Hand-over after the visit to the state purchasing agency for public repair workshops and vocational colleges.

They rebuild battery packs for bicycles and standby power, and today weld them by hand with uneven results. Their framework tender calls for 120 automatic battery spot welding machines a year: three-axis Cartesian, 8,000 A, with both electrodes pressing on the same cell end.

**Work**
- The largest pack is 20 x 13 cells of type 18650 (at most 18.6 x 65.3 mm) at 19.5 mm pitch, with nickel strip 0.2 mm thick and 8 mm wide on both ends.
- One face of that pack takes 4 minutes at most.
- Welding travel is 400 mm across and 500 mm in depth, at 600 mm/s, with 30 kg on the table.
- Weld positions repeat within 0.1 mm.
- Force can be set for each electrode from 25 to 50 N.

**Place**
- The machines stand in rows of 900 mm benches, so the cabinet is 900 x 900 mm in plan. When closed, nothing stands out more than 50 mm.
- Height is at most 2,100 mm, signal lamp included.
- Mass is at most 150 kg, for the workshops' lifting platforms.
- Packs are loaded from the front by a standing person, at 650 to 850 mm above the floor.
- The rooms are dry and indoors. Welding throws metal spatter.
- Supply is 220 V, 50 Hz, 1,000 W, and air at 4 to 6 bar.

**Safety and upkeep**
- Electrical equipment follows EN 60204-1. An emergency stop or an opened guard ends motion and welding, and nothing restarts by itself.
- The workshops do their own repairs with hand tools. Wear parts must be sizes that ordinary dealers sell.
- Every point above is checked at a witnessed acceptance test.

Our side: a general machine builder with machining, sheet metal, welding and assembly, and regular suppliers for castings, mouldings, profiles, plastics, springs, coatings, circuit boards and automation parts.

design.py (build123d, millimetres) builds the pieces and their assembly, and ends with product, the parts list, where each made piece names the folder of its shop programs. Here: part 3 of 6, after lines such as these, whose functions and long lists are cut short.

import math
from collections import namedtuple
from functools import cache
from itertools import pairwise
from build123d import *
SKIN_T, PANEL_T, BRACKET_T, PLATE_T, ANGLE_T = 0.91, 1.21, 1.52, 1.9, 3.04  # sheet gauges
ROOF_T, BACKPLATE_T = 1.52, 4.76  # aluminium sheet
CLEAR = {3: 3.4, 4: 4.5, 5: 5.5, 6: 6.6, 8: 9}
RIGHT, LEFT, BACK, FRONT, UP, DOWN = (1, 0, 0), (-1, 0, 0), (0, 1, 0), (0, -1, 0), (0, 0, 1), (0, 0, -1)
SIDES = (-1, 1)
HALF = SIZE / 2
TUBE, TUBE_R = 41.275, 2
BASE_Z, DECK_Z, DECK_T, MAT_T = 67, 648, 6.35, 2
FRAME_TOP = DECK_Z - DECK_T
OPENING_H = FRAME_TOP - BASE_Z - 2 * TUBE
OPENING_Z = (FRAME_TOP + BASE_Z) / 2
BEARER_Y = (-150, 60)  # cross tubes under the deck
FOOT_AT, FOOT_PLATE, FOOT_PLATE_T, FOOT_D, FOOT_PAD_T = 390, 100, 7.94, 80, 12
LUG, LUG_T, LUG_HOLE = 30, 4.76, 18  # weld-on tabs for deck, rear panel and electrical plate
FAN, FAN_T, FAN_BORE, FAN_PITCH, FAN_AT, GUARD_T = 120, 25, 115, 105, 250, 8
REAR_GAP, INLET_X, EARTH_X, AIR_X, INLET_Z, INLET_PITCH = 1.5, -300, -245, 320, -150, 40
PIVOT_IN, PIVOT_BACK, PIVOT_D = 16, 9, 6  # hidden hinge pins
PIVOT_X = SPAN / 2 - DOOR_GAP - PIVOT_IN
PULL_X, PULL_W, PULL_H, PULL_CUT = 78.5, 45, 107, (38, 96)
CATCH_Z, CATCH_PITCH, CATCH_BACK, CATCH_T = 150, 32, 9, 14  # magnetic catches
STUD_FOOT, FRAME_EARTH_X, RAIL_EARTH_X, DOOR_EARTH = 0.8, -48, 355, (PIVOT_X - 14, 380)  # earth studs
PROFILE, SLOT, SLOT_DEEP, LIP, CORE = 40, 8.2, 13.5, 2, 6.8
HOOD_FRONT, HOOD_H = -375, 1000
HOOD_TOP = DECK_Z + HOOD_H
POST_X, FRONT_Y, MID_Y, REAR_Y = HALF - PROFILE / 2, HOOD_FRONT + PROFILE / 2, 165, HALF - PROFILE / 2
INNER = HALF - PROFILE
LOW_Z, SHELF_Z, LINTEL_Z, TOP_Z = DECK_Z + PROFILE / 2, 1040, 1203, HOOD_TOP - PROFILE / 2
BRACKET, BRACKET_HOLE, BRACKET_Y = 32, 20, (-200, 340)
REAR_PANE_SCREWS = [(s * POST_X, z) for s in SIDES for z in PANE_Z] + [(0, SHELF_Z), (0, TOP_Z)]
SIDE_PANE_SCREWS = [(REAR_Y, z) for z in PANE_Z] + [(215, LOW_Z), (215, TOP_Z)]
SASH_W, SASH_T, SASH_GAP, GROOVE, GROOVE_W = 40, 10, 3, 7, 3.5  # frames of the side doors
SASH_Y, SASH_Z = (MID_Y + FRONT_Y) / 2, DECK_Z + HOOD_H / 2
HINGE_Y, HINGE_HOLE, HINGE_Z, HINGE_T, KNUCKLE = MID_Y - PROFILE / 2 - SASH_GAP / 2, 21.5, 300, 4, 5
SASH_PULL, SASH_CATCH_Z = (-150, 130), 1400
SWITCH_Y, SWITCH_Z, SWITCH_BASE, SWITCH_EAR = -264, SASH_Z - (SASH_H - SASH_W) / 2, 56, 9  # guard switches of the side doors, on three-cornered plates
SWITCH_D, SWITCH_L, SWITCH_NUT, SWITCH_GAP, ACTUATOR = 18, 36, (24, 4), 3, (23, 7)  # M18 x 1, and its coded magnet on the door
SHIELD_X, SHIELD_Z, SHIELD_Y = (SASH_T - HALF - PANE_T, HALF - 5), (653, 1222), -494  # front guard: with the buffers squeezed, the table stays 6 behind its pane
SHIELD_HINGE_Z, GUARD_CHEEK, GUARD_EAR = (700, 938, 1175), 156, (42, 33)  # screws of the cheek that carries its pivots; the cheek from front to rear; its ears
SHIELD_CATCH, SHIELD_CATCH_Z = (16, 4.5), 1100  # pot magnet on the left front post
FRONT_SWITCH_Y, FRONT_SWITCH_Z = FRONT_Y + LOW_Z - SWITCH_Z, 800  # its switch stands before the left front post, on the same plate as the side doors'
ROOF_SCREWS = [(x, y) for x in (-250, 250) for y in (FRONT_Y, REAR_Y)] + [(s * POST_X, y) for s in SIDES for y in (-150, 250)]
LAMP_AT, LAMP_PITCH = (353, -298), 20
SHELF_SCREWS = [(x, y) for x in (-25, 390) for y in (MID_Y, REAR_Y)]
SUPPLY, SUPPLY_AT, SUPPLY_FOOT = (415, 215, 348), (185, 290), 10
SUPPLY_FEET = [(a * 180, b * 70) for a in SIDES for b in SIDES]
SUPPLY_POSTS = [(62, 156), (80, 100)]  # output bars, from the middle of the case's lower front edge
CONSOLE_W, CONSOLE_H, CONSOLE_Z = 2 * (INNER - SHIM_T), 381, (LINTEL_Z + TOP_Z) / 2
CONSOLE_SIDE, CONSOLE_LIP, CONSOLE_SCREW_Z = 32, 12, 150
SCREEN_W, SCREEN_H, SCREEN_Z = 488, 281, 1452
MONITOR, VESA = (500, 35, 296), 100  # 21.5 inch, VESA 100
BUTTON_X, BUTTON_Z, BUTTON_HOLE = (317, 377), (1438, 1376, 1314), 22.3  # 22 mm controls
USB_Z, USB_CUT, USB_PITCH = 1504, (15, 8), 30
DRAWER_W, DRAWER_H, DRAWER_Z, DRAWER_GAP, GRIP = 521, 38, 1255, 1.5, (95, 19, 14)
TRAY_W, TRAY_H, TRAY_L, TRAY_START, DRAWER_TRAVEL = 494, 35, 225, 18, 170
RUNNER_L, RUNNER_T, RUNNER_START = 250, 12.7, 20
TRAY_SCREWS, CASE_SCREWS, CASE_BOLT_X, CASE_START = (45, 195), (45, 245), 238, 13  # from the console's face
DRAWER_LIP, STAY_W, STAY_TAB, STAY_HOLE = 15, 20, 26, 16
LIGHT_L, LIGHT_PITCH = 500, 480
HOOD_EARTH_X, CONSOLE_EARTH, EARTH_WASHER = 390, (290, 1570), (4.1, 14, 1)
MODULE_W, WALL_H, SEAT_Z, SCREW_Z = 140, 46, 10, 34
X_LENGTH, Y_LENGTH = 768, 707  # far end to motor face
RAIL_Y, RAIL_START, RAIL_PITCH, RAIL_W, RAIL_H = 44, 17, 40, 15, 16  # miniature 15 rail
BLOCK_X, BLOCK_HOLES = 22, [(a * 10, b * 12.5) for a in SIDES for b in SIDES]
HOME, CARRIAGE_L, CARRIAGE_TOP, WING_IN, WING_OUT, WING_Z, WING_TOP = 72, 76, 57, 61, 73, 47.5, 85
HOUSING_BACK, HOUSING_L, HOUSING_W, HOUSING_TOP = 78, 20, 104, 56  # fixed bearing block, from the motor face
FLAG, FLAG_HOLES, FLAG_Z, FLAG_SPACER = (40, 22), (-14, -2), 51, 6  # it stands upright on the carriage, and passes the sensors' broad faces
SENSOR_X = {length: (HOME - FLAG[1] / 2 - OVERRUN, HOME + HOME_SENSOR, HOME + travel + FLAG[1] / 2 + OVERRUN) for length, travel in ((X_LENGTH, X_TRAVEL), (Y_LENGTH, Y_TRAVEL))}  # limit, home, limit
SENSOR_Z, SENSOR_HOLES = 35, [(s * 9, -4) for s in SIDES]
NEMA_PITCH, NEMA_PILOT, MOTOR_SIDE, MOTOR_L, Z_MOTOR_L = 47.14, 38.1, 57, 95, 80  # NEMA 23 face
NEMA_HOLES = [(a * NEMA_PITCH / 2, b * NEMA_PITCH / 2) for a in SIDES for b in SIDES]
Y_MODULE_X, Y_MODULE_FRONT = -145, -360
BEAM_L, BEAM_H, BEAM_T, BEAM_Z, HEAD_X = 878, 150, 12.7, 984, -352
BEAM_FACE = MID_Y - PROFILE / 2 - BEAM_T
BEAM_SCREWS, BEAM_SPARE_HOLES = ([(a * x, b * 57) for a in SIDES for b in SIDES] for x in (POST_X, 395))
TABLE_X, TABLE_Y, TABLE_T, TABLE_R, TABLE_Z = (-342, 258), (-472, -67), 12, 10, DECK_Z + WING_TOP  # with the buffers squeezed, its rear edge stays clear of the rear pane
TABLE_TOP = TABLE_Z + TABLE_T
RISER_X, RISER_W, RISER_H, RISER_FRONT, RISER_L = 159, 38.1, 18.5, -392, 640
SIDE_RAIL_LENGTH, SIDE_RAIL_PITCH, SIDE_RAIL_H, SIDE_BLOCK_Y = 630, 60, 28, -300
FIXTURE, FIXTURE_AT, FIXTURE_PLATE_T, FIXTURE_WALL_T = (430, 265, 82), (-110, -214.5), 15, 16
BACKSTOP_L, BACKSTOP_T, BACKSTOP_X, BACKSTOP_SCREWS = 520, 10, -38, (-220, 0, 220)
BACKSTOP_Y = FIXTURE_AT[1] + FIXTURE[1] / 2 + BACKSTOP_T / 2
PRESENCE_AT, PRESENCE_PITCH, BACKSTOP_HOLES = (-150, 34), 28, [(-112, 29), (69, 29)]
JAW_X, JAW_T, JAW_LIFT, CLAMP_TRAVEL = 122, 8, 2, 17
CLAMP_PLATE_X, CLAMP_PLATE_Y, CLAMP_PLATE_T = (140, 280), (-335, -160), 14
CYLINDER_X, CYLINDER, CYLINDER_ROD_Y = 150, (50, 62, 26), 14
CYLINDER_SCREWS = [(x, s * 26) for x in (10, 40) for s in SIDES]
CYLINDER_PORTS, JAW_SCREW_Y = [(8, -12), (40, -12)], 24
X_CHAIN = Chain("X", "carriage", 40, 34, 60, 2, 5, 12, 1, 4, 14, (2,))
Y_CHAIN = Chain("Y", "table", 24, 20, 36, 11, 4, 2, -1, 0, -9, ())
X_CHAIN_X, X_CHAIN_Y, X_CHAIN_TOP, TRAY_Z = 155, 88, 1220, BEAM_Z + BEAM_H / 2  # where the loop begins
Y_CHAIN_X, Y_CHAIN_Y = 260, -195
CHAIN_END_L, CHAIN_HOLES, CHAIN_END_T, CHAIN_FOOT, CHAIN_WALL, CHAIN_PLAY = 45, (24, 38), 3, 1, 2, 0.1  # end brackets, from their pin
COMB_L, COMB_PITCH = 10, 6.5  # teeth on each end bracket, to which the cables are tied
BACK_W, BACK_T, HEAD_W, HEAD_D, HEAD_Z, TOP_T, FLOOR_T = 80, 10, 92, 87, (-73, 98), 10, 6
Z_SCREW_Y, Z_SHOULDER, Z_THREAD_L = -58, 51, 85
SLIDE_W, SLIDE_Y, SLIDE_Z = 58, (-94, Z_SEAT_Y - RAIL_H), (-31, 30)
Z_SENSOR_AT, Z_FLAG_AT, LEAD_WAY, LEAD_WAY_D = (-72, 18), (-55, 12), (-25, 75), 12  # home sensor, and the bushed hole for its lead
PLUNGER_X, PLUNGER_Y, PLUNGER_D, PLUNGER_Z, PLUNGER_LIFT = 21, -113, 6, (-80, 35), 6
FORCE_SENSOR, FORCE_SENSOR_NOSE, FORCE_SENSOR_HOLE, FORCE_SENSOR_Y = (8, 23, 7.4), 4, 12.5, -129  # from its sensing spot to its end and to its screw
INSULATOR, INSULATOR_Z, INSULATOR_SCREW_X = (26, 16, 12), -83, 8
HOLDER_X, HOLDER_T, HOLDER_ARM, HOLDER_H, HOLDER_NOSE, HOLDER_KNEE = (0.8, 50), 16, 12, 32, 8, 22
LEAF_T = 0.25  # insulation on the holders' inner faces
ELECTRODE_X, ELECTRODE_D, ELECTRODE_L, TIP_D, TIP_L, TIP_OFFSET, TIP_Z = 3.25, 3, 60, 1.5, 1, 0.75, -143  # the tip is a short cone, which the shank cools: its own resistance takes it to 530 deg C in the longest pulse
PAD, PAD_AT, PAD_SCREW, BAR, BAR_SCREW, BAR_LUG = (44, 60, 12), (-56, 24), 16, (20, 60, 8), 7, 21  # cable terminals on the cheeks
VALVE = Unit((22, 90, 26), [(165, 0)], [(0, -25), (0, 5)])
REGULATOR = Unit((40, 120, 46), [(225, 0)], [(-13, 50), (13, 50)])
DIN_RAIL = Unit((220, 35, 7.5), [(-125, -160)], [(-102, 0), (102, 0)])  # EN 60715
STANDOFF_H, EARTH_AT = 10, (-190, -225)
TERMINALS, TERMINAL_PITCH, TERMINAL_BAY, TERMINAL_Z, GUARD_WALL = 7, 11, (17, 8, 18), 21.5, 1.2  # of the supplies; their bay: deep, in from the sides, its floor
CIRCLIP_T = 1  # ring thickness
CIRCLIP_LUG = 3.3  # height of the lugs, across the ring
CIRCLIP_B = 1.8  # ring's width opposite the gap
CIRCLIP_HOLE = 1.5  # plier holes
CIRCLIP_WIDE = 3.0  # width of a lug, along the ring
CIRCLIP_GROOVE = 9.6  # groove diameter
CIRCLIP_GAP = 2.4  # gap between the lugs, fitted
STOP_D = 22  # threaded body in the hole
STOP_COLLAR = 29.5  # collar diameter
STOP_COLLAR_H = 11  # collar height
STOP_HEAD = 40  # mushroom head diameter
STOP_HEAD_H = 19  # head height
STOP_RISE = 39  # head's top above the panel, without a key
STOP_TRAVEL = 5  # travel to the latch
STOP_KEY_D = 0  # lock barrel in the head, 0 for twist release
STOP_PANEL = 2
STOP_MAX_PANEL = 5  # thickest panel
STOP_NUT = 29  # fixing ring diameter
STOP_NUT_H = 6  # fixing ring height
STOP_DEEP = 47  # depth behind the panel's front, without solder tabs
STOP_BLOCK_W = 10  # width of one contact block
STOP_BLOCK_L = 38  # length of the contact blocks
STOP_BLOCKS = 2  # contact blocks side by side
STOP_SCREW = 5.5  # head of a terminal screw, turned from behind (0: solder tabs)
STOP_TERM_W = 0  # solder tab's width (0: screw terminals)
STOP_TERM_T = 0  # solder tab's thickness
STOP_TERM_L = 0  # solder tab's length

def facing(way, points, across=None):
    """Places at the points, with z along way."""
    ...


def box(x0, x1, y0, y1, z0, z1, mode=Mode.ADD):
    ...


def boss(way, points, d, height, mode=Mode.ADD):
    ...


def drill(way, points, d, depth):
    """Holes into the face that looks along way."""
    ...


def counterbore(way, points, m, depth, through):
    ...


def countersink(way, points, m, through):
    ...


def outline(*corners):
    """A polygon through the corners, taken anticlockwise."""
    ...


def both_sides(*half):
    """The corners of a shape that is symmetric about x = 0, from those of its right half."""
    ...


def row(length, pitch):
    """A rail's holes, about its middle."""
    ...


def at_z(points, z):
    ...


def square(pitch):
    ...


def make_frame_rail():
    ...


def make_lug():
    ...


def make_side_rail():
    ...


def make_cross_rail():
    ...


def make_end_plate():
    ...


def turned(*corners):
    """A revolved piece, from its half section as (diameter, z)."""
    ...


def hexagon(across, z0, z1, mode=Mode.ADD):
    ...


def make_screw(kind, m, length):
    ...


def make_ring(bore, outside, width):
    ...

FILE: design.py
def make_electrode():
    with BuildPart() as electrode:
        with BuildSketch():
            with Locations((-TIP_OFFSET, 0)):
                Circle(TIP_D / 2)
        with BuildSketch(Plane.XY.offset(TIP_L)):
            Circle(ELECTRODE_D / 2)
        loft()
        boss(UP, [(0, 0, TIP_L)], ELECTRODE_D, ELECTRODE_L - TIP_L)
    return electrode.part


def make_holder_leaf():
    with BuildPart() as leaf:
        box(HOLDER_X[0] - LEAF_T, HOLDER_X[0], -HOLDER_T / 2, HOLDER_T / 2, -HOLDER_H, 0)
    return leaf.part


def make_dowel(d, length):
    return turned((0, 0), (d - 0.6, 0), (d, 0.5), (d, length - 0.5), (d - 0.6, length), (0, length))


@cache
def make_slot_nut(m):
    """Hammer nut, turned across the slot; the profile's face is z = 0. Its coil spring, 12 long when free, stands on the slot's floor and holds it where it is put."""
    with BuildPart() as nut:
        with BuildSketch(Plane.XY.offset(-LIP)):
            RectangleRounded(18, 7.8, 2)
        extrude(amount=-4.5)
        boss(UP, [(0, 0, -LIP)], 7.8, LIP - 0.5)
        drill(UP, [(0, 0, 0)], m, 7)
        with Locations((0, 0, -SLOT_DEEP)):
            add(make_ring(6.6, 7.6, SLOT_DEEP - LIP - 4.5))
    return nut.part


def make_rivet_nut():
    return turned((5, -10), (7, -10), (7, 0), (10, 0), (10, 1), (5, 1))


def make_pivot_screw(grip=3):
    with BuildPart() as screw:
        add(turned((0, -9 - grip), (5, -9 - grip), (5, -grip), (PIVOT_D, -grip), (PIVOT_D, 0), (10, 0), (10, 4.5), (0, 4.5)))
        hexagon(3, 2, 4.5, Mode.SUBTRACT)
    return screw.part


def make_weld_stud():
    return turned((0, 0), (5.5, 0), (5.5, STUD_FOOT), (4, STUD_FOOT), (4, 8), (0, 8))


def make_standoff():
    with BuildPart() as standoff:
        hexagon(5.5, 0, STANDOFF_H)
        drill(UP, [(0, 0, STANDOFF_H)], 3, STANDOFF_H)
    return standoff.part


@cache
def make_buffer(d, high):
    return turned((0, -5), (4, -5), (4, 0), (d, 0), (d, high - 1.5), (d - 2, high), (0, high))


def make_foot():
    with BuildPart() as foot:
        add(turned((0, FOOT_PAD_T), (FOOT_D, FOOT_PAD_T), (FOOT_D, 18), (FOOT_D - 10, 27), (36, 40), (16, 40), (16, 95), (0, 95)))
        hexagon(24, 40, 47)
    return foot.part


def make_foot_pad():
    return turned((0, 0), (FOOT_D - 3, 0), (FOOT_D, 2), (FOOT_D, FOOT_PAD_T), (0, FOOT_PAD_T))


def make_bushing(d, wall):
    """Its rim lies on z = 0; its slit shank springs out behind the wall."""
    barb, end = -wall - 0.05, -wall - 3
    with BuildPart() as bushing:
        add(turned((d - 3, end), (d - 1, end), (d + 0.8, barb), (d - 0.1, barb), (d - 0.1, 0), (d + 5, 0), (d + 4, 1.5), (d - 3, 1.5)))
        with PolarLocations(0, 3, angular_range=180):
            Box(d + 2, 1.2, -end, align=(Align.CENTER, Align.CENTER, Align.MAX), mode=Mode.SUBTRACT)
    return bushing.part


def make_post_cap():
    with BuildPart() as cap:
        with BuildSketch():
            RectangleRounded(PROFILE, PROFILE, 2)
        extrude(amount=2)
        boss(DOWN, [(0, 0, 0)], CORE - 0.6, 10)
        boss(DOWN, [(0, 0, -z) for z in (1.5, 4.5, 7.5)], CORE + 0.08, 1.5)  # rings that crush in the profile's bore
    return cap.part


def flush_pull(wall):
    """Its rim lies on z = 0; two barbs spring out behind the wall."""
    w, h = PULL_CUT
    with BuildPart() as pull:
        with BuildSketch():
            RectangleRounded(PULL_W, PULL_H, 3)
        extrude(amount=2)
        with BuildSketch():
            RectangleRounded(w - 0.2, h - 0.2, 2)
        extrude(amount=-15)
        with BuildSketch(Plane.YZ):
            for s in SIDES:
                outline((s * (h / 2 - 0.1), -wall - 0.05), (s * (h / 2 + 0.5), -wall - 0.05), (s * (h / 2 - 0.1), -wall - 4))
        extrude(amount=8, both=True)
        with BuildSketch(Plane.XY.offset(2)):
            RectangleRounded(w - 8, h - 14, 4)
        extrude(amount=-15.5, mode=Mode.SUBTRACT)
    return pull.part


def make_catch():
    """It lies on z = 0; its poles are the face y = 0."""
    with BuildPart() as catch:
        box(-23, 23, 0, 15, 0, CATCH_T)
        drill(UP, [(s * CATCH_PITCH / 2, CATCH_BACK, CATCH_T) for s in SIDES], CLEAR[4], CATCH_T)
    return catch.part


def make_strike():
    with BuildPart() as strike:
        box(-16, 16, -7, 7, 0, 1)
    return strike.part


def hinge_leaf(side):
    """About the pin, which runs along z; the leaves lie on y = -KNUCKLE. The pin belongs to the leaf at +x."""
    knuckles = [(-20, -10), (10, 20)] if side > 0 else [(-9.9, 9.9)]
    with BuildPart() as leaf:
        box(side * (KNUCKLE + 0.3), side * 31, -KNUCKLE, HINGE_T - KNUCKLE, -20, 20)
        for z0, z1 in knuckles:
            boss(UP, [(0, 0, z0)], 2 * KNUCKLE - 0.2, z1 - z0)
            box(0, side * 8, 0.1 - KNUCKLE, HINGE_T - KNUCKLE, z0, z1)
        if side > 0:
            boss(UP, [(0, 0, -20)], 4, 40)
        else:
            drill(UP, [(0, 0, 20)], 4.1, 40)
        drill(BACK, [(side * HINGE_HOLE, 0, 0)], CLEAR[5], KNUCKLE)
    return leaf.part


def make_runner_fixed():
    """Drawer slide along x from its front end; z runs from the case's wall toward the tray."""
    with BuildPart() as member:
        box(0, RUNNER_L, -17.5, 17.5, 0, RUNNER_T - 2)
        box(0, RUNNER_L - 2, -13.1, 13.1, 3, RUNNER_T, Mode.SUBTRACT)
        box(0, RUNNER_L - 2, -15.6, 15.6, 5.4, 8.6, Mode.SUBTRACT)  # ball tracks
        box(0, RUNNER_L, -4, 4, 3, 5)  # rib for the screws
        box(0, RUNNER_L - 4 - DRAWER_TRAVEL, 4, 13.1, 3, 5)  # front stop
        drill(DOWN, [(y - RUNNER_START, 0, 0) for y in CASE_SCREWS], 4, 5)
    return member.part


def make_runner_moving():
    with BuildPart() as member:
        box(0, RUNNER_L - 2, -13, 13, 5.5, RUNNER_T)
        box(0, RUNNER_L - 2, -15.5, 15.5, 5.5, 8.5)
        box(RUNNER_L - 4, RUNNER_L - 2, 5, 12, 3.4, 5.5)  # stop tab
        drill(UP, [(y - RUNNER_START, 0, RUNNER_T) for y in TRAY_SCREWS], 4, RUNNER_T)
    return member.part


# ================================================================ guides and drives
def rail_section(wide, high, play=0.0):
    w, n = wide / 2 + play, wide / 2 - 1.5 + play
    with BuildSketch(Plane.YZ) as section:
        outline(*both_sides((w, -play), (w, 0.45 * high), (n, 0.58 * high), (n, 0.68 * high), (w, 0.8 * high), (w, high + play)))
    return section.sketch


def profile_rail(length, high=10, pitch=RAIL_PITCH, hole=3.5, head=6, sunk=4.5, wide=RAIL_W, holes=None):
    holes = at_z(holes or [(x, 0) for x in row(length, pitch)], high)
    with BuildPart() as rail:
        extrude(rail_section(wide, high), amount=length / 2, both=True)
        drill(UP, holes, hole, high)
        drill(UP, holes, head, sunk)
    return rail.part


def rail_block(length=42.1, steel=26.7, width=32, top=RAIL_H, high=10, holes=BLOCK_HOLES, m=3, wide=RAIL_W):
    with BuildPart() as block:
        box(-steel / 2, steel / 2, -width / 2, width / 2, 4, top)
        box(-length / 2, length / 2, 0.5 - width / 2, width / 2 - 0.5, 4, top - 0.6)  # end caps and wipers
        extrude(rail_section(wide, high, 0.1), amount=length, both=True, mode=Mode.SUBTRACT)
        drill(UP, at_z(holes, top), m, m + 1)
    return block.part


def ball_screw(length):
    """16 mm screw: the fixed bearings' shoulder on z = 0, the floating journal beyond the thread."""
    return turned((0, -51), (9, -51), (10, -50.5), (10, -36), (12, -36), (12, 0), (16, 0), (16, length), (10, length), (10, length + 8),
                  (9.6, length + 8), (9.6, length + 9.1), (10, length + 9.1), (10, length + 10.5), (9, length + 11), (0, length + 11))


def make_z_ball_screw():
    return turned((0, -35), (5, -35), (6, -34.5), (6, -25), (8, -25), (8, 0), (12, 0), (12, Z_THREAD_L - 1), (10, Z_THREAD_L), (0, Z_THREAD_L))


def ball_nut(d, body, length, across, flats, holes):
    """Its flange seats on z = 0."""
    with BuildPart() as nut:
        with BuildSketch():
            Circle(across / 2)
            Rectangle(across, flats, mode=Mode.INTERSECT)
            with Locations(*holes):
                Circle(CLEAR[4] / 2, mode=Mode.SUBTRACT)
        extrude(amount=-10)
        boss(UP, [(0, 0, 0)], body - 0.02, length)
        drill(UP, [(0, 0, length)], d + 0.4, length + 10)
    return nut.part


def make_circlip_ring():
    inner = CIRCLIP_GROOVE / 2  # it sits on the groove's floor
    across = CIRCLIP_GAP / 2 + CIRCLIP_WIDE / 2  # from the middle to a plier hole
    with BuildPart() as ring:
        with BuildSketch() as flat:
            with Locations((0, 0.2 * CIRCLIP_B)):
                Circle(inner + 0.8 * CIRCLIP_B)  # off centre: the ring thins towards its lugs
            with Locations((-across, -0.6 * inner), (across, -0.6 * inner)):
                Rectangle(CIRCLIP_WIDE, inner + CIRCLIP_LUG, align=(Align.CENTER, Align.MAX))
            Circle(inner + CIRCLIP_LUG, mode=Mode.INTERSECT)
            Circle(inner, mode=Mode.SUBTRACT)
            Rectangle(CIRCLIP_GAP, inner + 2 * CIRCLIP_LUG, align=(Align.CENTER, Align.MAX), mode=Mode.SUBTRACT)
            fillet(flat.vertices(), 0.15 * CIRCLIP_B)
            down = math.sqrt((inner + CIRCLIP_LUG - CIRCLIP_HOLE) ** 2 - across**2)
            with Locations((-across, -down), (across, -down)):
                Circle(CIRCLIP_HOLE / 2, mode=Mode.SUBTRACT)  # for the pliers
        extrude(amount=CIRCLIP_T)
    return ring.part


def coupling(outside, length, bore):
    """Bellows coupling with two slit clamp hubs: the screw's bore from z = 0, the motor's 8 mm bore from the other end."""
    with BuildPart() as hubs:
        add(turned((bore, 0), (outside, 0), (outside, 0.35 * length), (outside - 4, 0.35 * length), (outside - 4, 0.65 * length), (outside, 0.65 * length), (outside, length),
                   (8, length), (8, 0.48 * length), (bore, 0.48 * length)))
        for z in (0, 0.7 * length):
            box(0, outside, -0.5, 0.5, z, z + 0.3 * length, Mode.SUBTRACT)
    return hubs.part


def stepper(length):
    """NEMA 23 closed-loop stepper: flange on z = 0, body and encoder below, leads toward -y."""
    with BuildPart() as motor:
        with BuildSketch() as face:
            Rectangle(MOTOR_SIDE, MOTOR_SIDE)
            chamfer(face.vertices(), 2)
        extrude(amount=-length)
        with BuildSketch(Plane.XY.offset(-5)):  # room for the screws
            with GridLocations(NEMA_PITCH + 6, NEMA_PITCH + 6, 2, 2):
                RectangleRounded(16, 16, 4.5)
        extrude(amount=-length, mode=Mode.SUBTRACT)
        with BuildSketch(Plane.XY.offset(20 - length)):  # seam of the encoder's cover
            Rectangle(MOTOR_SIDE + 2, MOTOR_SIDE + 2)
            Rectangle(MOTOR_SIDE - 1.6, MOTOR_SIDE - 1.6, mode=Mode.SUBTRACT)
        extrude(amount=1, mode=Mode.SUBTRACT)
        box(-9, 9, -MOTOR_SIDE / 2 - 9, -MOTOR_SIDE / 2, 3 - length, 18 - length)  # outlet
        boss(UP, [(0, 0, 0)], NEMA_PILOT, 1.6)
        drill(UP, at_z(NEMA_HOLES, 0), 5.2, 5)
        drill(UP, [(0, 0, 1.6)], 8.1, 41.6)
    return motor.part


def make_motor_shaft():
    with BuildPart() as shaft:
        add(turned((0, -39.9), (8, -39.9), (8, 20.5), (7, 21), (0, 21)))
        box(3.5, 5, -4, 4, 6, 21, Mode.SUBTRACT)
    return shaft.part


def make_axis_sensor():
    """It senses from its broad face z = 8, beside the screws."""
    with BuildPart() as sensor:
        box(-14, 14, -8, 7, 0, 8)
        drill(UP, at_z(SENSOR_HOLES, 8), CLEAR[3], 8)
        drill(UP, at_z(SENSOR_HOLES, 8), 6, 3)
    return sensor.part


def make_force_sensor():
    """It lies on z = 0 and senses toward -z, from the origin; its lead leaves along y."""
    w, length, t = FORCE_SENSOR
    with BuildPart() as sensor:
        box(-w / 2, w / 2, -FORCE_SENSOR_NOSE, length - FORCE_SENSOR_NOSE, 0, t)
        counterbore(UP, [(0, FORCE_SENSOR_HOLE, t)], 3, 2, t)
    return sensor.part


def make_guard_switch():
    """Its face is z = 0, its lead leaves along z."""
    return turned((0, 0), (SWITCH_D - 1, 0), (SWITCH_D, 0.5), (SWITCH_D, SWITCH_L - 4), (SWITCH_D - 4, SWITCH_L - 4), (SWITCH_D - 6, SWITCH_L), (0, SWITCH_L))


def make_actuator():
    d, t = ACTUATOR
    with BuildPart() as magnet:
        add(turned((0, 0), (d, 0), (d, t - 1), (d - 2, t), (0, t)))
        countersink(UP, [(0, 0, t)], 4, t)
    return magnet.part


def make_presence_switch():
    with BuildPart() as switch:
        box(-19, 19, -22, 22, 0, 3)
        with BuildSketch():
            RectangleRounded(16, 36, 4)
        extrude(amount=0.3 - BACKSTOP_T)
        drill(UP, [(s * PRESENCE_PITCH / 2, 0, 3) for s in SIDES], CLEAR[3], 3)
    return switch.part


def make_cylinder_body():
    """Twin-rod cylinder: its rods leave the face x = 0 toward -x."""
    length, width, high = CYLINDER
    with BuildPart() as body:
        box(0, length, -width / 2, width / 2, 0, high)
        for s in SIDES:
            box(0, length, s * width / 2, s * (width / 2 - 1.5), 17, 21, Mode.SUBTRACT)  # sensor grooves
        drill(LEFT, [(0, s * CYLINDER_ROD_Y, high / 2) for s in SIDES], 10.1, length - 4)
        counterbore(UP, at_z(CYLINDER_SCREWS, high), 4, 4.5, high)
        drill(UP, at_z(CYLINDER_PORTS, high), 5, 5)
    return body.part


def make_cylinder_rods():
    face, high = JAW_X + JAW_T - CYLINDER_X, CYLINDER[2]
    with BuildPart() as rods:
        box(face, face + 10, -30, 30, 1, high - 1)
        boss(RIGHT, [(face + 10, s * CYLINDER_ROD_Y, high / 2) for s in SIDES], 10, CYLINDER[0] - 14 - face)
        drill(LEFT, [(face, s * JAW_SCREW_Y, high / 2) for s in SIDES], 5, 10)
    return rods.part


def make_speed_elbow():
    with BuildPart() as elbow:
        add(turned((0, -3.5), (5, -3.5), (5, 0), (10, 0), (10, 16), (4, 16), (4, 20), (7, 20), (7, 24), (0, 24)))
        boss(RIGHT, [(0, 0, 10)], 9.5, 17)
    return elbow.part


def chain_cheeks(chain, at, reach, pins):
    """Side plates round the hinge at x = at, which run on to x = reach: the inner pair with the pins, or the outer pair with the eyes."""
    outer, eye = (chain.width - CHAIN_WALL) / 2, chain.height / 4
    for s in SIDES:
        with BuildSketch(Plane.XZ.offset(s * (outer - pins * (CHAIN_WALL + CHAIN_PLAY)))) as cheek:
            with Locations(((at + reach) / 2, 0)):
                Rectangle(abs(reach - at), chain.height)
            with Locations((at, 0)):
                Circle(chain.height / 2)
                if not pins:
                    Circle(eye / 2 + CHAIN_PLAY, mode=Mode.SUBTRACT)
        extrude(cheek.sketch, amount=CHAIN_WALL / 2, both=True)
        if pins:
            boss((0, -s, 0), [(at, s * chain.width / 2, 0)], eye, 2 * CHAIN_WALL)


def chain_link(chain):
    """Its pins are the origin, its eyes lie a pitch along x; it bends toward +z."""
    middle, w, h = chain.pitch / 2, chain.width / 2, chain.height / 2
    with BuildPart() as link:
        chain_cheeks(chain, 0, middle, True)
        chain_cheeks(chain, chain.pitch, middle, False)
        for s in SIDES:
            box(middle - 1.2, middle + 1.2, s * w, s * (w - 2 * CHAIN_WALL), -h, h)
            box(middle - 4, middle + 4, 2 * CHAIN_WALL - w, w - 2 * CHAIN_WALL, s * h, s * (h - CHAIN_WALL))  # cross bars
        for y in chain.separators:
            box(middle - 4, middle + 4, y - 0.8, y + 0.8, -h, h)
    return link.part


def chain_end(chain, foot, moving):
    """End bracket about its hinge; its sole stands out by foot, and its comb lies just under the cables."""
    way, w, h, comb = 1 if moving else -1, chain.width / 2, chain.height / 2, -chain.height / 5
    with BuildPart() as end:
        chain_cheeks(chain, 0, way * CHAIN_END_L, moving)
        box(way * (h + 1), way * CHAIN_END_L, -w, w, -h - foot, CHAIN_END_T - h)
        box(way * (CHAIN_END_L - CHAIN_WALL), way * CHAIN_END_L, -w, w, -h, comb)
        for y in row(chain.width, COMB_PITCH):
            box(way * CHAIN_END_L, way * (CHAIN_END_L + COMB_L), y - 1.5, y + 1.5, comb - CHAIN_END_T, comb)
        drill(DOWN, [(way * k, chain.hole, -h - foot) for k in CHAIN_HOLES], 4 if moving else CLEAR[4], foot + CHAIN_END_T)
    return end.part


def slotted_duct(width, depth, length, inlet):
    """It stands on z = 0; its slotted walls look along y, and a finger is broken out at the height inlet."""
    with BuildPart() as duct:
        with BuildSketch():
            Rectangle(width, depth)
            Rectangle(width - 3, depth - 3, mode=Mode.SUBTRACT)
        extrude(amount=length)
        with BuildSketch(Plane.XZ):
            with Locations((0, length / 2)):
                with GridLocations(1, 12.5, 1, int(length / 12.5) - 1):
                    Rectangle(width / 2, 5.5)
            with Locations((0, inlet)):
                Rectangle(width / 2, 30)
        extrude(amount=depth, both=True, mode=Mode.SUBTRACT)
    return duct.part


# ================================================================ electric units
def make_supply_case():
    w, d, h = SUPPLY
    with BuildPart() as case:
        with BuildSketch(Plane.XY.offset(SUPPLY_FOOT)):
            RectangleRounded(w, d, 3)
        extrude(amount=h)
        boss(UP, at_z(SUPPLY_FEET, 0), 30, SUPPLY_FOOT)
        drill(DOWN, at_z(SUPPLY_FEET, 0), 6, 12)
        with BuildSketch(Plane.XZ.offset(d / 2)):  # vents and cover screws
            with Locations((130, 48)):
                with GridLocations(27, 7, 3, 6):
                    Rectangle(23, 3)
            with Locations((172, 50), (172, 140), (172, 320), (-180, 50), (-180, 320)):
                Circle(3)
        extrude(amount=-1.5, mode=Mode.SUBTRACT)
    return case.part


def make_supply_panel():
    with BuildPart() as panel:
        box(30, 150, -SUPPLY[1] / 2 - 4, -SUPPLY[1] / 2, 76, 250)
    return panel.part


def make_supply_post():
    with BuildPart() as post:
        box(-14, 14, -14, 14, 0, 14)
        drill(UP, [(0, 0, 14)], 8, 13)
    return post.part


def cable_lug(hole, barrel):
    """Tube lug: its palm lies on z = 0, its barrel leads along +x."""
    w = hole + 7
    with BuildPart() as lug:
        with BuildSketch():
            with Locations((w / 4, 0)):
                RectangleRounded(1.5 * w, w, 3)
            Circle(hole / 2, mode=Mode.SUBTRACT)
        extrude(amount=2.5)
        boss(RIGHT, [(w - 3, 0, barrel / 2 + 0.3)], barrel, 16)
    return lug.part


def make_monitor():
    w, d, h = MONITOR
    with BuildPart() as monitor:
        box(-w / 2, w / 2, -h / 2, h / 2, 0, 12)
        box(-200, 200, -110, 110, 12, d)
        box(-240, 240, -136, 136, 0, 1, Mode.SUBTRACT)
        drill(UP, at_z(square(VESA), d), 4, 10)
    return monitor.part


def make_screen():
    with BuildPart() as screen:
        box(-238.5, 238.5, -134.5, 134.5, 0, 1)
    return screen.part


def make_keyboard():
    with BuildPart() as keyboard:
        with BuildSketch():
            RectangleRounded(370, 135, 5)
        extrude(amount=13)
        with BuildSketch(Plane.XY.offset(13)):
            with GridLocations(19, 19, 18, 6):
                Rectangle(15, 15)
        extrude(amount=5)
    return keyboard.part


def make_mouse():
    with BuildPart() as mouse:
        with BuildSketch():
            RectangleRounded(58, 100, 26)
        extrude(amount=27)
        fillet(mouse.edges().group_by(Axis.Z)[-1], 15)
    return mouse.part


def make_control_body():
    """22 mm panel control: its bezel stands on z = 0, its contacts lie below."""
    return turned((0, -48), (20, -48), (20, -16), (22, -16), (22, 0), (29.5, 0), (29.5, 8), (27, 11), (22.5, 11), (22.5, 6), (0, 6))


def make_button_cap():
    return turned((0, 6), (22, 6), (22, 10.5), (20, 11.5), (0, 11.5))


def make_selector_knob():
    with BuildPart() as knob:
        add(turned((0, 6), (22, 6), (22, 11.2), (24, 11.2), (23, 15), (0, 15)))
        with BuildSketch(Plane.XY.offset(15)):
            SlotOverall(22, 7, rotation=45)
        extrude(amount=10)
    return knob.part


def make_stop_body():
    with BuildPart() as body:
        Cylinder(STOP_COLLAR / 2, STOP_COLLAR_H, align=(Align.CENTER, Align.CENTER, Align.MIN))
        fillet(body.edges().group_by(Axis.Z)[-1], 1.2)
        Cylinder(STOP_D / 2, STOP_MAX_PANEL + STOP_NUT_H + 2, rotation=(180, 0, 0), align=(Align.CENTER, Align.CENTER, Align.MIN))
        with Locations((0, 0, STOP_COLLAR_H)):
            Cylinder(0.41 * STOP_D + 0.15, 2 * STOP_TRAVEL + 2, mode=Mode.SUBTRACT)  # the head's stem slides here
    return body.part


def make_stop_head():
    with BuildPart() as head:
        with Locations((0, 0, STOP_RISE - STOP_HEAD_H / 2)):
            Cylinder(STOP_HEAD / 2, STOP_HEAD_H)
        fillet(head.edges().group_by(Axis.Z)[-1], 0.5 * STOP_HEAD_H)
        fillet(head.edges().group_by(Axis.Z)[0], 1.5)
        with Locations((0, 0, STOP_COLLAR_H - 0.8)):
            Cylinder(0.41 * STOP_D, STOP_RISE - STOP_COLLAR_H - 2, align=(Align.CENTER, Align.CENTER, Align.MIN))
        if STOP_KEY_D:
            with Locations((0, 0, STOP_RISE - 1)):
                Cylinder(STOP_KEY_D / 2, 5, align=(Align.CENTER, Align.CENTER, Align.MIN))
            with Locations((0, 0, STOP_RISE + 4)):
                Box(2, 0.55 * STOP_KEY_D, 6, mode=Mode.SUBTRACT)  # keyway
        else:
            with BuildSketch(Plane.XY.offset(STOP_RISE)):  # arrows that show the way to turn
                for a in (0, 120, 240):
                    SlotArc(CenterArc((0, 0), 0.19 * STOP_HEAD, a, 60), 0.035 * STOP_HEAD)
                    with Locations(Location((0.19 * STOP_HEAD * math.cos(math.radians(a)), 0.19 * STOP_HEAD * math.sin(math.radians(a)), 0), (0, 0, a + 30))):
                        RegularPolygon(0.07 * STOP_HEAD, 3)
            extrude(amount=-0.7, mode=Mode.SUBTRACT)
    return head.part


def make_stop_nut():
    with BuildPart() as nut:
        with Locations((0, 0, -STOP_PANEL - STOP_NUT_H / 2)):
            Cylinder(STOP_NUT / 2, STOP_NUT_H)
            with PolarLocations(STOP_NUT / 2, 12):
                Cylinder(0.05 * STOP_NUT, STOP_NUT_H, mode=Mode.SUBTRACT)
            Cylinder(STOP_D / 2, STOP_NUT_H, mode=Mode.SUBTRACT)
    return nut.part


def make_stop_contacts():
    top = -STOP_MAX_PANEL - STOP_NUT_H - 2
    with BuildPart() as contacts:
        with Locations((0, 0, top - 3)):
            Box(STOP_COLLAR, STOP_COLLAR, 6)  # coupling on the body's end
        fillet(contacts.edges().filter_by(Axis.Z), 2)
        with Locations((0, 0, (top - 6 - STOP_DEEP) / 2)):
            with GridLocations(STOP_BLOCK_W, 0, STOP_BLOCKS, 1):
                Box(STOP_BLOCK_W - 0.3, STOP_BLOCK_L, STOP_DEEP + top - 6)
        if STOP_SCREW:
            with GridLocations(STOP_BLOCK_W, STOP_BLOCK_L, STOP_BLOCKS, 2):
                with Locations((0, 0, 8 - STOP_DEEP)):
                    Box(4.5, 12, 4.5, mode=Mode.SUBTRACT)  # the wire goes in at the block's end
            with GridLocations(STOP_BLOCK_W, STOP_BLOCK_L - 10, STOP_BLOCKS, 2):
                with Locations((0, 0, -STOP_DEEP)):
                    Cylinder(STOP_SCREW / 2 + 0.5, 6, mode=Mode.SUBTRACT)
                with Locations((0, 0, 2.2 - STOP_DEEP)):
                    Cylinder(STOP_SCREW / 2, 2.4)  # terminal screw, sunk
                with Locations((0, 0, 1 - STOP_DEEP)):
                    Box(STOP_SCREW, 1, 1.6, mode=Mode.SUBTRACT)
        else:
            with Locations((0, 0, -STOP_DEEP - STOP_TERM_L / 2)):
                with GridLocations(STOP_BLOCK_W, STOP_BLOCK_L - 1.6 * STOP_TERM_W, STOP_BLOCKS, 2):
                    Box(STOP_TERM_W, STOP_TERM_T, STOP_TERM_L)
    return contacts.part


def make_panel_nut(bore, outside, high=5):
    with BuildPart() as nut:
        hexagon(outside, 0, high)
        drill(UP, [(0, 0, high)], bore, high)
    return nut.part


def make_usb_socket():
    with BuildPart() as socket:
        with BuildSketch():
            SlotOverall(38, 11)
        extrude(amount=8)
        box(-9, 9, -5.5, 5.5, 8, 28)
        box(-6.5, 6.5, -2.8, 2.8, 0, 9, Mode.SUBTRACT)
        box(-5.5, 5.5, -2, 0, 0.5, 9)
        drill(DOWN, [(s * USB_PITCH / 2, 0, 0) for s in SIDES], 3, 8)
    return socket.part


def make_lamp_stand():
    with BuildPart() as stand:
        add(turned((0, 0), (72, 0), (72, 8), (64, 32), (44, 48), (22, 54), (22, 68), (40, 82), (50, 98), (50, 144), (0, 144)))
        with PolarLocations(LAMP_PITCH, 4):
            Cylinder(2, 20, mode=Mode.SUBTRACT)
    return stand.part


def make_lamp_lens():
    return turned((0, 144), (48, 144), (48, 212), (42, 218), (0, 220))


def make_work_light():
    with BuildPart() as light:
        box(-LIGHT_L / 2, LIGHT_L / 2, -12, 12, 0, 2)
        box(20 - LIGHT_L / 2, LIGHT_L / 2 - 20, -12, 12, 2, 14)
        drill(UP, [(s * LIGHT_PITCH / 2, 0, 2) for s in SIDES], CLEAR[5], 2)
    return light.part


def make_fan():
    with BuildPart() as fan:
        with BuildSketch():
            RectangleRounded(FAN, FAN, 6)
            Circle(FAN_BORE / 2, mode=Mode.SUBTRACT)
            with Locations(*square(FAN_PITCH)):
                Circle(2.2, mode=Mode.SUBTRACT)
        extrude(amount=FAN_T)
        with BuildSketch():  # struts
            Rectangle(FAN - 2, 4)
            Rectangle(4, FAN - 2)
        extrude(amount=3)
        boss(UP, [(0, 0, 0)], 42, FAN_T - 2)
        with PolarLocations(37, 7):
            with Locations(Location((0, 0, 14), (35, 0, 0))):
                Box(37, 24, 1.5)
    return fan.part

def make_fan_guard():
    with BuildPart() as guard:
        with BuildSketch():
            RectangleRounded(FAN + 4, FAN + 4, 6)
            with GridLocations(1, 8, 1, 12):
                Rectangle(90, 5, mode=Mode.SUBTRACT)
        extrude(amount=GUARD_T)
        countersink(UP, at_z(square(FAN_PITCH), GUARD_T), 4, GUARD_T)
    return guard.part


def make_mains_inlet():
    with BuildPart() as inlet:
        with BuildSketch():
            RectangleRounded(50, 58, 6)
        extrude(amount=3)
        with BuildSketch():
            RectangleRounded(27.4, 47.4, 2)
        extrude(amount=-45)
        box(-12, 12, -21, -4, -14, 3, Mode.SUBTRACT)
        box(-9, 9, 7, 19, 3, 6)  # rocker
        drill(UP, [(s * INLET_PITCH / 2, 0, 3) for s in SIDES], CLEAR[3], 3)
    return inlet.part


def make_air_union():
    with BuildPart() as union:
        add(turned((6, -22), (14, -22), (14, 0), (12, 0), (12, 9), (6, 9)))
        hexagon(17, 0, 5)
        drill(UP, [(0, 0, 9)], 6, 9)
    return union.part


def flanged_unit(unit, ends, fins=0):
    """A case on a 2 mm foot plate, which stands out by ends (x, y) for the screws; its plugs or fins stand on its face."""
    w, h, d = unit.size
    a, b = w / 2 - ends[0], h / 2 - ends[1]
    with BuildPart() as case:
        box(-w / 2, w / 2, -h / 2, h / 2, 0, 2)
        box(-a, a, -b, b, 2, d)
        drill(UP, at_z(unit.holes, 2), CLEAR[4], 2)
        if fins:
            with BuildSketch(Plane.XY.offset(d)):
                with GridLocations((2 * a - 10) / fins, 1, fins, 1):
                    Rectangle(4, 2 * b)
            extrude(amount=-8, mode=Mode.SUBTRACT)
        elif w < h:
            for y in (-28, 0, 28):
                box(-5, 5, y - 11, y + 11, d, d + 10)
        else:
            for s in SIDES:
                box(8 - a, a - 8, s * (b - 3), s * (b - 13), d, d + 10)
    return case.part


def enclosed_supply(unit, m):
    (w, h, d), (deep, side, floor) = unit.size, TERMINAL_BAY
    with BuildPart() as supply:
        box(-w / 2, w / 2, -h / 2, h / 2, 0, d)
        box(-w / 2, deep - w / 2, side - h / 2, h / 2 - side, floor, d, Mode.SUBTRACT)
        box(side - w / 2, deep - w / 2, -TERMINALS * TERMINAL_PITCH / 2, TERMINALS * TERMINAL_PITCH / 2, floor, 2 * TERMINAL_Z - floor)  # terminal strip
        with BuildSketch(Plane.XY.offset(d)):
            with Locations((10, 0)):
                with GridLocations(8, 1, int(w / 8) - 6, 1):
                    Rectangle(3, h - 30)
        extrude(amount=-1, mode=Mode.SUBTRACT)
        drill(DOWN, at_z(unit.holes, 0), m, 5)
    return supply.part


def terminal_cover(unit):
    """It closes the terminal bay against fingers (IP2X); the wires come in through its slots."""
    (w, h, d), (deep, side, floor) = unit.size, TERMINAL_BAY
    with BuildPart() as cover:
        box(-w / 2, deep - w / 2, side - h / 2, h / 2 - side, d - GUARD_WALL, d)
        box(-w / 2, GUARD_WALL - w / 2, side - h / 2, h / 2 - side, floor, d)
        with Locations((-w / 2, 0, TERMINAL_Z)):
            with GridLocations(1, TERMINAL_PITCH, 1, TERMINALS):
                Box(4 * GUARD_WALL, 6, 2 * (TERMINAL_Z - floor), mode=Mode.SUBTRACT)
    return cover.part


def make_valve():
    w, h, d = VALVE.size
    with BuildPart() as valve:
        box(-w / 2, w / 2, -h / 2, 15, 0, d)
        box(-w / 2, w / 2, 17, h / 2, 1, d + 14)  # coil and plug
        box(-8, 8, 15, 17, 3, d - 3)
        boss(UP, [(0, y, d) for y in (-37, -10)], 11, 12)
        drill(UP, at_z(VALVE.holes, d), CLEAR[4], d)
    return valve.part


def make_regulator():
    w, h, d = REGULATOR.size
    with BuildPart() as regulator:
        box(-w / 2, w / 2, -10, h / 2, 0, 2)
        box(-w / 2, w / 2, -15, 20, 2, d)
        boss(BACK, [(0, 20, 28)], 28, 22)  # knob
        boss(FRONT, [(0, -15, 25)], 34, h / 2 - 15)  # filter bowl
        boss(UP, [(0, 3, d)], 36, 16)  # gauge
        drill(UP, at_z(REGULATOR.holes, 2), CLEAR[4], 2)
    return regulator.part


def make_din_rail():
    length, w, h = DIN_RAIL.size
    with BuildPart() as rail:
        with BuildSketch(Plane.YZ):
            outline(*both_sides((13.5, 0), (13.5, h - 1), (w / 2, h - 1), (w / 2, h), (12.5, h), (12.5, 1)))
        extrude(amount=length / 2, both=True)
        drill(UP, at_z(DIN_RAIL.holes, 1), CLEAR[4], 1)
    return rail.part


def din_device(width, height, depth, nose, pitch=9, tiers=1):
    """It clips over the rail's flanges; its terminals are sunk, safe against fingers (IP20)."""
    w, h = DIN_RAIL.size[1] / 2, DIN_RAIL.size[2]
    with BuildPart() as device:
        with BuildSketch(Plane.YZ):
            outline(*both_sides((w + 0.05, h), (w + 0.05, h - 1.05), (w - 0.5, h - 1.05), (w + 0.3, 3), (w + 2, 3), (w + 2, h), (height / 2, h), (height / 2, depth), (22, depth), (22, depth + nose)))
        extrude(amount=width / 2, both=True)
        with GridLocations(pitch, 1, int(width / pitch), 1):
            with Locations(*[(0, s * (height / 2 - 8 - 11 * k), depth) for s in SIDES for k in range(tiers)]):
                Cylinder(2.8, 6, mode=Mode.SUBTRACT)  # terminal screws
    return device.part


# ================================================================ placing
Copy = namedtuple("Copy", "name use body place")
Module = namedtuple("Module", "name length place carriage")
COPIES = []
MODULES = X_MODULE, Y_MODULE = (Module("X", X_LENGTH, Plane((HEAD_X - HOME, BEAM_FACE, BEAM_Z), RIGHT, FRONT).location, "carriage"),
                                Module("Y", Y_LENGTH, Plane((Y_MODULE_X, Y_MODULE_FRONT, DECK_Z), BACK, UP).location, "table"))
HEAD = Pos(HEAD_X, BEAM_FACE - WING_TOP, BEAM_Z)
CONSOLE = Plane((0, HOOD_FRONT, CONSOLE_Z), RIGHT, BACK).location
SHIELD = Plane((sum(SHIELD_X) / 2, SHIELD_Y, sum(SHIELD_Z) / 2), RIGHT, BACK).location
PLATE = Plane((0, BEARER_Y[1] + LUG_T / 2, OPENING_Z), RIGHT, FRONT).location
REAR = Plane((0, HALF, OPENING_Z), RIGHT, FRONT).location
SKINS = [Plane((s * HALF, 0, OPENING_Z), (0, s, 0), (-s, 0, 0)).location for s in SIDES]
SHELF = Pos(*SUPPLY_AT, SHELF_Z + PROFILE / 2)
WELDER = SHELF * Pos(0, 0, PLATE_T)
CLAMP = Pos(CYLINDER_X, FIXTURE_AT[1], TABLE_TOP + CLAMP_PLATE_T)
FENCE = Pos(BACKSTOP_X, BACKSTOP_Y, TABLE_TOP)
FIXTURE_PLATES = [Pos(*FIXTURE_AT, TABLE_TOP), Pos(*FIXTURE_AT, TABLE_TOP + FIXTURE[2]) * Rot(180, 0, 0)]
RISER = Pos(RISER_X, RISER_FRONT + RISER_L / 2, DECK_Z) * Rot(0, 0, 90)
SPACER = Pos(RISER_X, SIDE_BLOCK_Y, DECK_Z + RISER_H + SIDE_RAIL_H)
PADS = [HEAD * Plane((s * (HEAD_W + PAD[2]) / 2, *PAD_AT), (0, s, 0), (s, 0, 0)).location for s in SIDES]
FEET = square(2 * FOOT_AT)
DOORS = {-1: "left door", 1: "right door"}
SASHES = {-1: "left hood door", 1: "right hood door"}
PLUNGERS = {-1: "left plunger", 1: "right plunger"}
SASH_X = HALF - SASH_T / 2
STAY_X = [s * (TRAY_W / 2 + RUNNER_T + BRACKET_T + PLATE_T / 2) - PLATE_T / 2 for s in SIDES]
CONTROLS = {"Power selector": (0, 0), "Light selector": (1, 0), "Weld button": (0, 1), "Reset button": (1, 1), "Start button": (0, 2), "Emergency stop": (1, 2)}
SELECTORS, BUTTONS = ([name for name in CONTROLS if name.endswith(kind)] for kind in ("selector", "button"))


def fit(piece, shape, places, use=None, body="frame"):
    """Copies of a piece at the places; each is noted with its use and body for the product's tables."""
    for place in places:
        count = sum(c.name.rpartition("-")[0] == piece for c in COPIES)
        COPIES.append(Copy(f"{piece}-{count + 1}", use or piece, body, place))
    return [place * shape for place in places]


def fit_modules(piece, shape, places, use=None, role="frame", modules=MODULES):
    """The same in the X and the Y module; places takes the module's length."""
    body = lambda m: {"frame": "frame", "carriage": m.carriage, "screw": f"{m.name} screw"}[role]
    return [copy for m in modules for copy in fit(piece, shape, on(m.place, places(m.length)), f"{m.name} {use or piece}", body(m))]


def fit_sides(piece, shape, places, bodies, use=None):
    """The same on a left and a right body; places takes the side."""
    return [copy for s in SIDES for copy in fit(piece, shape, places(s), f"{bodies[s]} {use or piece}", bodies[s])]


def screw(name):
    kind, _, size = name.rpartition(" M")
    return make_screw(kind, *map(int, size.split("x")))


def screws(name, places, use, body="frame"):
    return fit(name, screw(name), places, use, body)


def module_screws(name, places, use, role="frame"):
    return fit_modules(name, screw(name), places, use, role)


def on(frame, places):
    return [frame * place for place in places]


def on_each(frames, places):
    return [frame * place for frame in frames for place in places]


def lifted(places, by):
    return [place * Pos(0, 0, by) for place in places]


def control(name):
    column, line = CONTROLS[name]
    return facing(FRONT, [(BUTTON_X[column], HOOD_FRONT, BUTTON_Z[line])], RIGHT)


def door_stud(side):
    """Earth studs have x along their tag."""
    return facing(BACK, [(side * DOOR_EARTH[0], PANEL_T - HALF, DOOR_EARTH[1])], DOWN)


def guard_switch(side, x):
    """On the axis of a side door's switch, with z into the hood."""
    return facing((-side, 0, 0), [(side * x, SWITCH_Y, SWITCH_Z)], (0, -side, 0))


def front_switch(x):
    """The same for the front guard's switch, which stands on the left."""
    return facing(RIGHT, [(-x, FRONT_SWITCH_Y, FRONT_SWITCH_Z)], UP)


def plunger_axis(side, z):
    return [HEAD * Pos(side * PLUNGER_X, PLUNGER_Y, z)]


def holder_place(side):
    return HEAD * Pos(0, PLUNGER_Y, INSULATOR_Z) * Rot(0, 0, 0 if side > 0 else 180)


def on_screw(x):
    """On a module's ball screw, with z toward the motor."""
    return facing(RIGHT, [(x, 0, SCREW_Z)], BACK)


def on_z_screw(*heights):
    return [HEAD * Pos(0, Z_SCREW_Y, z) for z in heights]


def on_plate(points, z=0):
    return on(PLATE, facing(UP, at_z(points, z), RIGHT))


def behind_plate(points):
    return on(PLATE, facing(DOWN, at_z(points, -BACKPLATE_T)))


# Slot nuts: on the profile's face, with x across the slot.
SLOTS = {
    "bracket": [p for s in SIDES for p in facing((-s, 0, 0), [(s * INNER, y, LOW_Z) for y in BRACKET_Y], UP)],
    "rear pane": [p for x, z in REAR_PANE_SCREWS for p in facing(BACK, [(x, HALF, z)], RIGHT if x else UP)],
    "side pane": [p for s in SIDES for y, z in SIDE_PANE_SCREWS for p in facing((s, 0, 0), [(s * HALF, y, z)], BACK if y == REAR_Y else UP)],
    "hinge": [p for s in SIDES for p in facing((s, 0, 0), [(s * HALF, MID_Y, SASH_Z + k * HINGE_Z) for k in SIDES], BACK)],
    "roof": [p for x, y in ROOF_SCREWS for p in facing(UP, [(x, y, HOOD_TOP)], RIGHT if abs(x) == POST_X else BACK)],
    "shelf": facing(UP, at_z(SHELF_SCREWS, SHELF_Z + PROFILE / 2), BACK),
    "console": [p for s in SIDES for p in facing((-s, 0, 0), [(s * INNER, FRONT_Y, CONSOLE_Z + k * CONSOLE_SCREW_Z) for k in SIDES], BACK)],
    "case": facing(UP, [(x, FRONT_Y, LINTEL_Z + PROFILE / 2) for x in (-CASE_BOLT_X, 0, CASE_BOLT_X)], BACK),
    "stay": facing(BACK, [(x + STAY_HOLE, FRONT_Y + PROFILE / 2, TOP_Z) for x in STAY_X], UP),
    "earth": facing(BACK, [(HOOD_EARTH_X, FRONT_Y + PROFILE / 2, TOP_Z)], DOWN),
    "switch": [p for s in SIDES for p in facing((-s, 0, 0), [(s * INNER, SWITCH_Y + k * SWITCH_BASE / 2, LOW_Z) for k in SIDES], UP)]
              + facing(RIGHT, [(-INNER, FRONT_Y, FRONT_SWITCH_Z + k * SWITCH_BASE / 2) for k in SIDES], BACK),
    "guard hinge": facing(RIGHT, [(HALF, FRONT_Y, z) for z in SHIELD_HINGE_Z], BACK),
    "guard catch": facing(FRONT, [(-POST_X, HOOD_FRONT, SHIELD_CATCH_Z)], RIGHT),
    "light": facing(BACK, [(s * LIGHT_PITCH / 2, FRONT_Y + PROFILE / 2, LINTEL_Z) for s in SIDES], UP),
    "catch": facing(BACK, [(s * POST_X, FRONT_Y + PROFILE / 2, SASH_CATCH_Z + k * CATCH_PITCH / 2) for s in SIDES for k in SIDES], RIGHT),
    "beam": facing(FRONT, [(x, MID_Y - PROFILE / 2, BEAM_Z + z) for x, z in BEAM_SCREWS], RIGHT),
}


CHAIN_PLACES = {X_CHAIN: Pos(X_CHAIN_X, X_CHAIN_Y, TRAY_Z + PLATE_T), Y_CHAIN: Pos(Y_CHAIN_X, Y_CHAIN_Y, DECK_Z) * Rot(0, 0, -90)}
CHAIN_TOPS = {X_CHAIN: X_CHAIN_TOP, Y_CHAIN: TABLE_Z}


def chain_bend(chain, k, loop):
    """The angle of hinge k while the loop begins at hinge loop."""
    return 180 / chain.bend * (loop <= k < loop + chain.bend)


def chain_hinges(chain):
    """From the fixed bracket's hinge to the moving one's, each with x along the link that follows."""
    places = [CHAIN_PLACES[chain] * Pos(-chain.lower * chain.pitch, 0, CHAIN_FOOT + chain.height / 2)]
    for k in range(1, chain.lower + chain.bend + chain.upper):
        places.append(places[-1] * Pos(chain.pitch, 0, 0) * Rot(0, -chain_bend(chain, k, chain.lower), 0))
    return places


def rolling(chain):
    """The links that pass through the loop."""
    return range(chain.lower if chain.way > 0 else 0, len(chain_hinges(chain)) - 1 - chain.carried)


def link_body(chain, k):
    return f"{chain.axis} chain link {k + 1}" if k in rolling(chain) else "frame" if k < chain.lower else chain.body


def chain_foot(chain):
    return CHAIN_TOPS[chain] - chain_hinges(chain)[-1].position.Z - chain.height / 2


def fit_links(piece, chain):
    link = chain_link(chain)
    return [copy for k, place in enumerate(chain_hinges(chain)[:-1]) for copy in fit(piece, link, [place], f"{chain.axis} links {k % 2}", link_body(chain, k))]


def profile_screws(axis, ends):
    """M8 button screws in a member's two ends; their heads stand in the next member's slot."""
    return [p for s in SIDES for p in facing(tuple(s * a for a in axis), [Vector(ends[s > 0]) + Vector(axis) * s * LIP])]


if __name__ == "__main__":
    lug, block, end_plate = make_lug(), rail_block(), make_end_plate()
    side_rail, cross_rail, frame_rail, cap_m5 = make_side_rail(), make_cross_rail(), make_frame_rail(), make_slot_nut(5)
    low_rail, top_rail = BASE_Z + TUBE / 2, FRAME_TOP - TUBE / 2
    frame_studs = facing(FRONT, [(FRAME_EARTH_X, BEARER_Y[1] - TUBE / 2, low_rail)], UP) + facing(BACK, [(s * RAIL_EARTH_X, TUBE - HALF, low_rail) for s in SIDES], UP)
    console_stud = facing(BACK, [(CONSOLE_EARTH[0], HOOD_FRONT + PANEL_T, CONSOLE_EARTH[1])], RIGHT)
    stud, tag = make_weld_stud(), cable_lug(4.3, 4)
    pivots = lambda s, z: [p for k in SIDES for p in facing((0, 0, -k), [(s * PIVOT_X, PIVOT_BACK - HALF, OPENING_Z + k * (OPENING_H / 2 - z))])]
    hinges = lambda s: [Plane((s * (HALF + KNUCKLE), HINGE_Y, SASH_Z + k * HINGE_Z), BACK, (0, 0, -s)).location for k in SIDES]
    hinge_bolts = lambda s, x, way: facing((way * s, 0, 0), [(s * x, HINGE_Y - HINGE_HOLE, SASH_Z + k * HINGE_Z) for k in SIDES])
    cross = {"top rails": [(FRONT_Y, TOP_Z), (REAR_Y, TOP_Z)], "middle rails": [(FRONT_Y, LINTEL_Z), (REAR_Y, SHELF_Z)], "shelf rail": [(MID_Y, SHELF_Z)]}
    runners = [Plane((s * (TRAY_W / 2 + RUNNER_T), HOOD_FRONT + RUNNER_START, DRAWER_Z), BACK, (-s, 0, 0)).location for s in SIDES]
    tray = Pos(0, HOOD_FRONT, DRAWER_Z - TRAY_H / 2)
    hat = CONSOLE * Pos(0, CONSOLE_Z - SCREEN_Z, PANEL_T)
    usb = [CONSOLE * Pos(x, CONSOLE_Z - USB_Z, PANEL_T) for x in BUTTON_X]
    fans = [skin * Pos(FAN_AT, 0, 0) for skin in SKINS]
    inlet, union = (REAR * Plane((x, INLET_Z, 0), RIGHT, DOWN).location for x in (INLET_X, AIR_X))
    lamp = Pos(*LAMP_AT, HOOD_TOP + ROOF_T)
    posts = [WELDER * Plane((x, -SUPPLY[1] / 2 - 4, z), DOWN, FRONT).location for x, z in SUPPLY_POSTS]
    bars = lifted(PADS, PAD[2] / 2)
    bar_lugs = [bar * Location((0, k * BAR_LUG, BAR[2]), (0, 0, turn)) for s, bar in zip(SIDES, bars) for k, turn in ((1, 90), (-1, 90 + 50 * s))]
    holder_lug = lambda s: [holder_place(s) * Plane((HOLDER_X[1], 0, -HOLDER_ARM / 2), UP, RIGHT).location]
    sensors = lambda length: facing(FRONT, [(x, -MODULE_W / 2, SENSOR_Z) for x in SENSOR_X[length]], RIGHT)
    z_sensor = HEAD * Plane((-BACK_W / 2, *Z_SENSOR_AT), FRONT, RIGHT).location
    flag = Plane((HOME, -WING_OUT - FLAG_SPACER, FLAG_Z), DOWN, FRONT).location
    z_flag = HEAD * Plane((-SLIDE_W / 2, *Z_FLAG_AT), FRONT, LEFT).location
    flag_screws = [Pos(x, 0, BRACKET_T) for x in FLAG_HOLES]
    sensor_screws = [Pos(x, y, 5) for x, y in SENSOR_HOLES]
    motor = lambda length: facing(LEFT, [(length, 0, SCREW_Z)], UP)
    z_motor = HEAD * Plane((0, Z_SCREW_Y, HEAD_Z[1] + TOP_T), BACK, DOWN).location
    motor_screws = facing(DOWN, at_z(NEMA_HOLES, -5))
    blocks = [(HOME + a * BLOCK_X, b * RAIL_Y) for a in SIDES for b in SIDES]
    housing = lambda length: length - HOUSING_BACK
    cap_face = lambda length: housing(length) + HOUSING_L
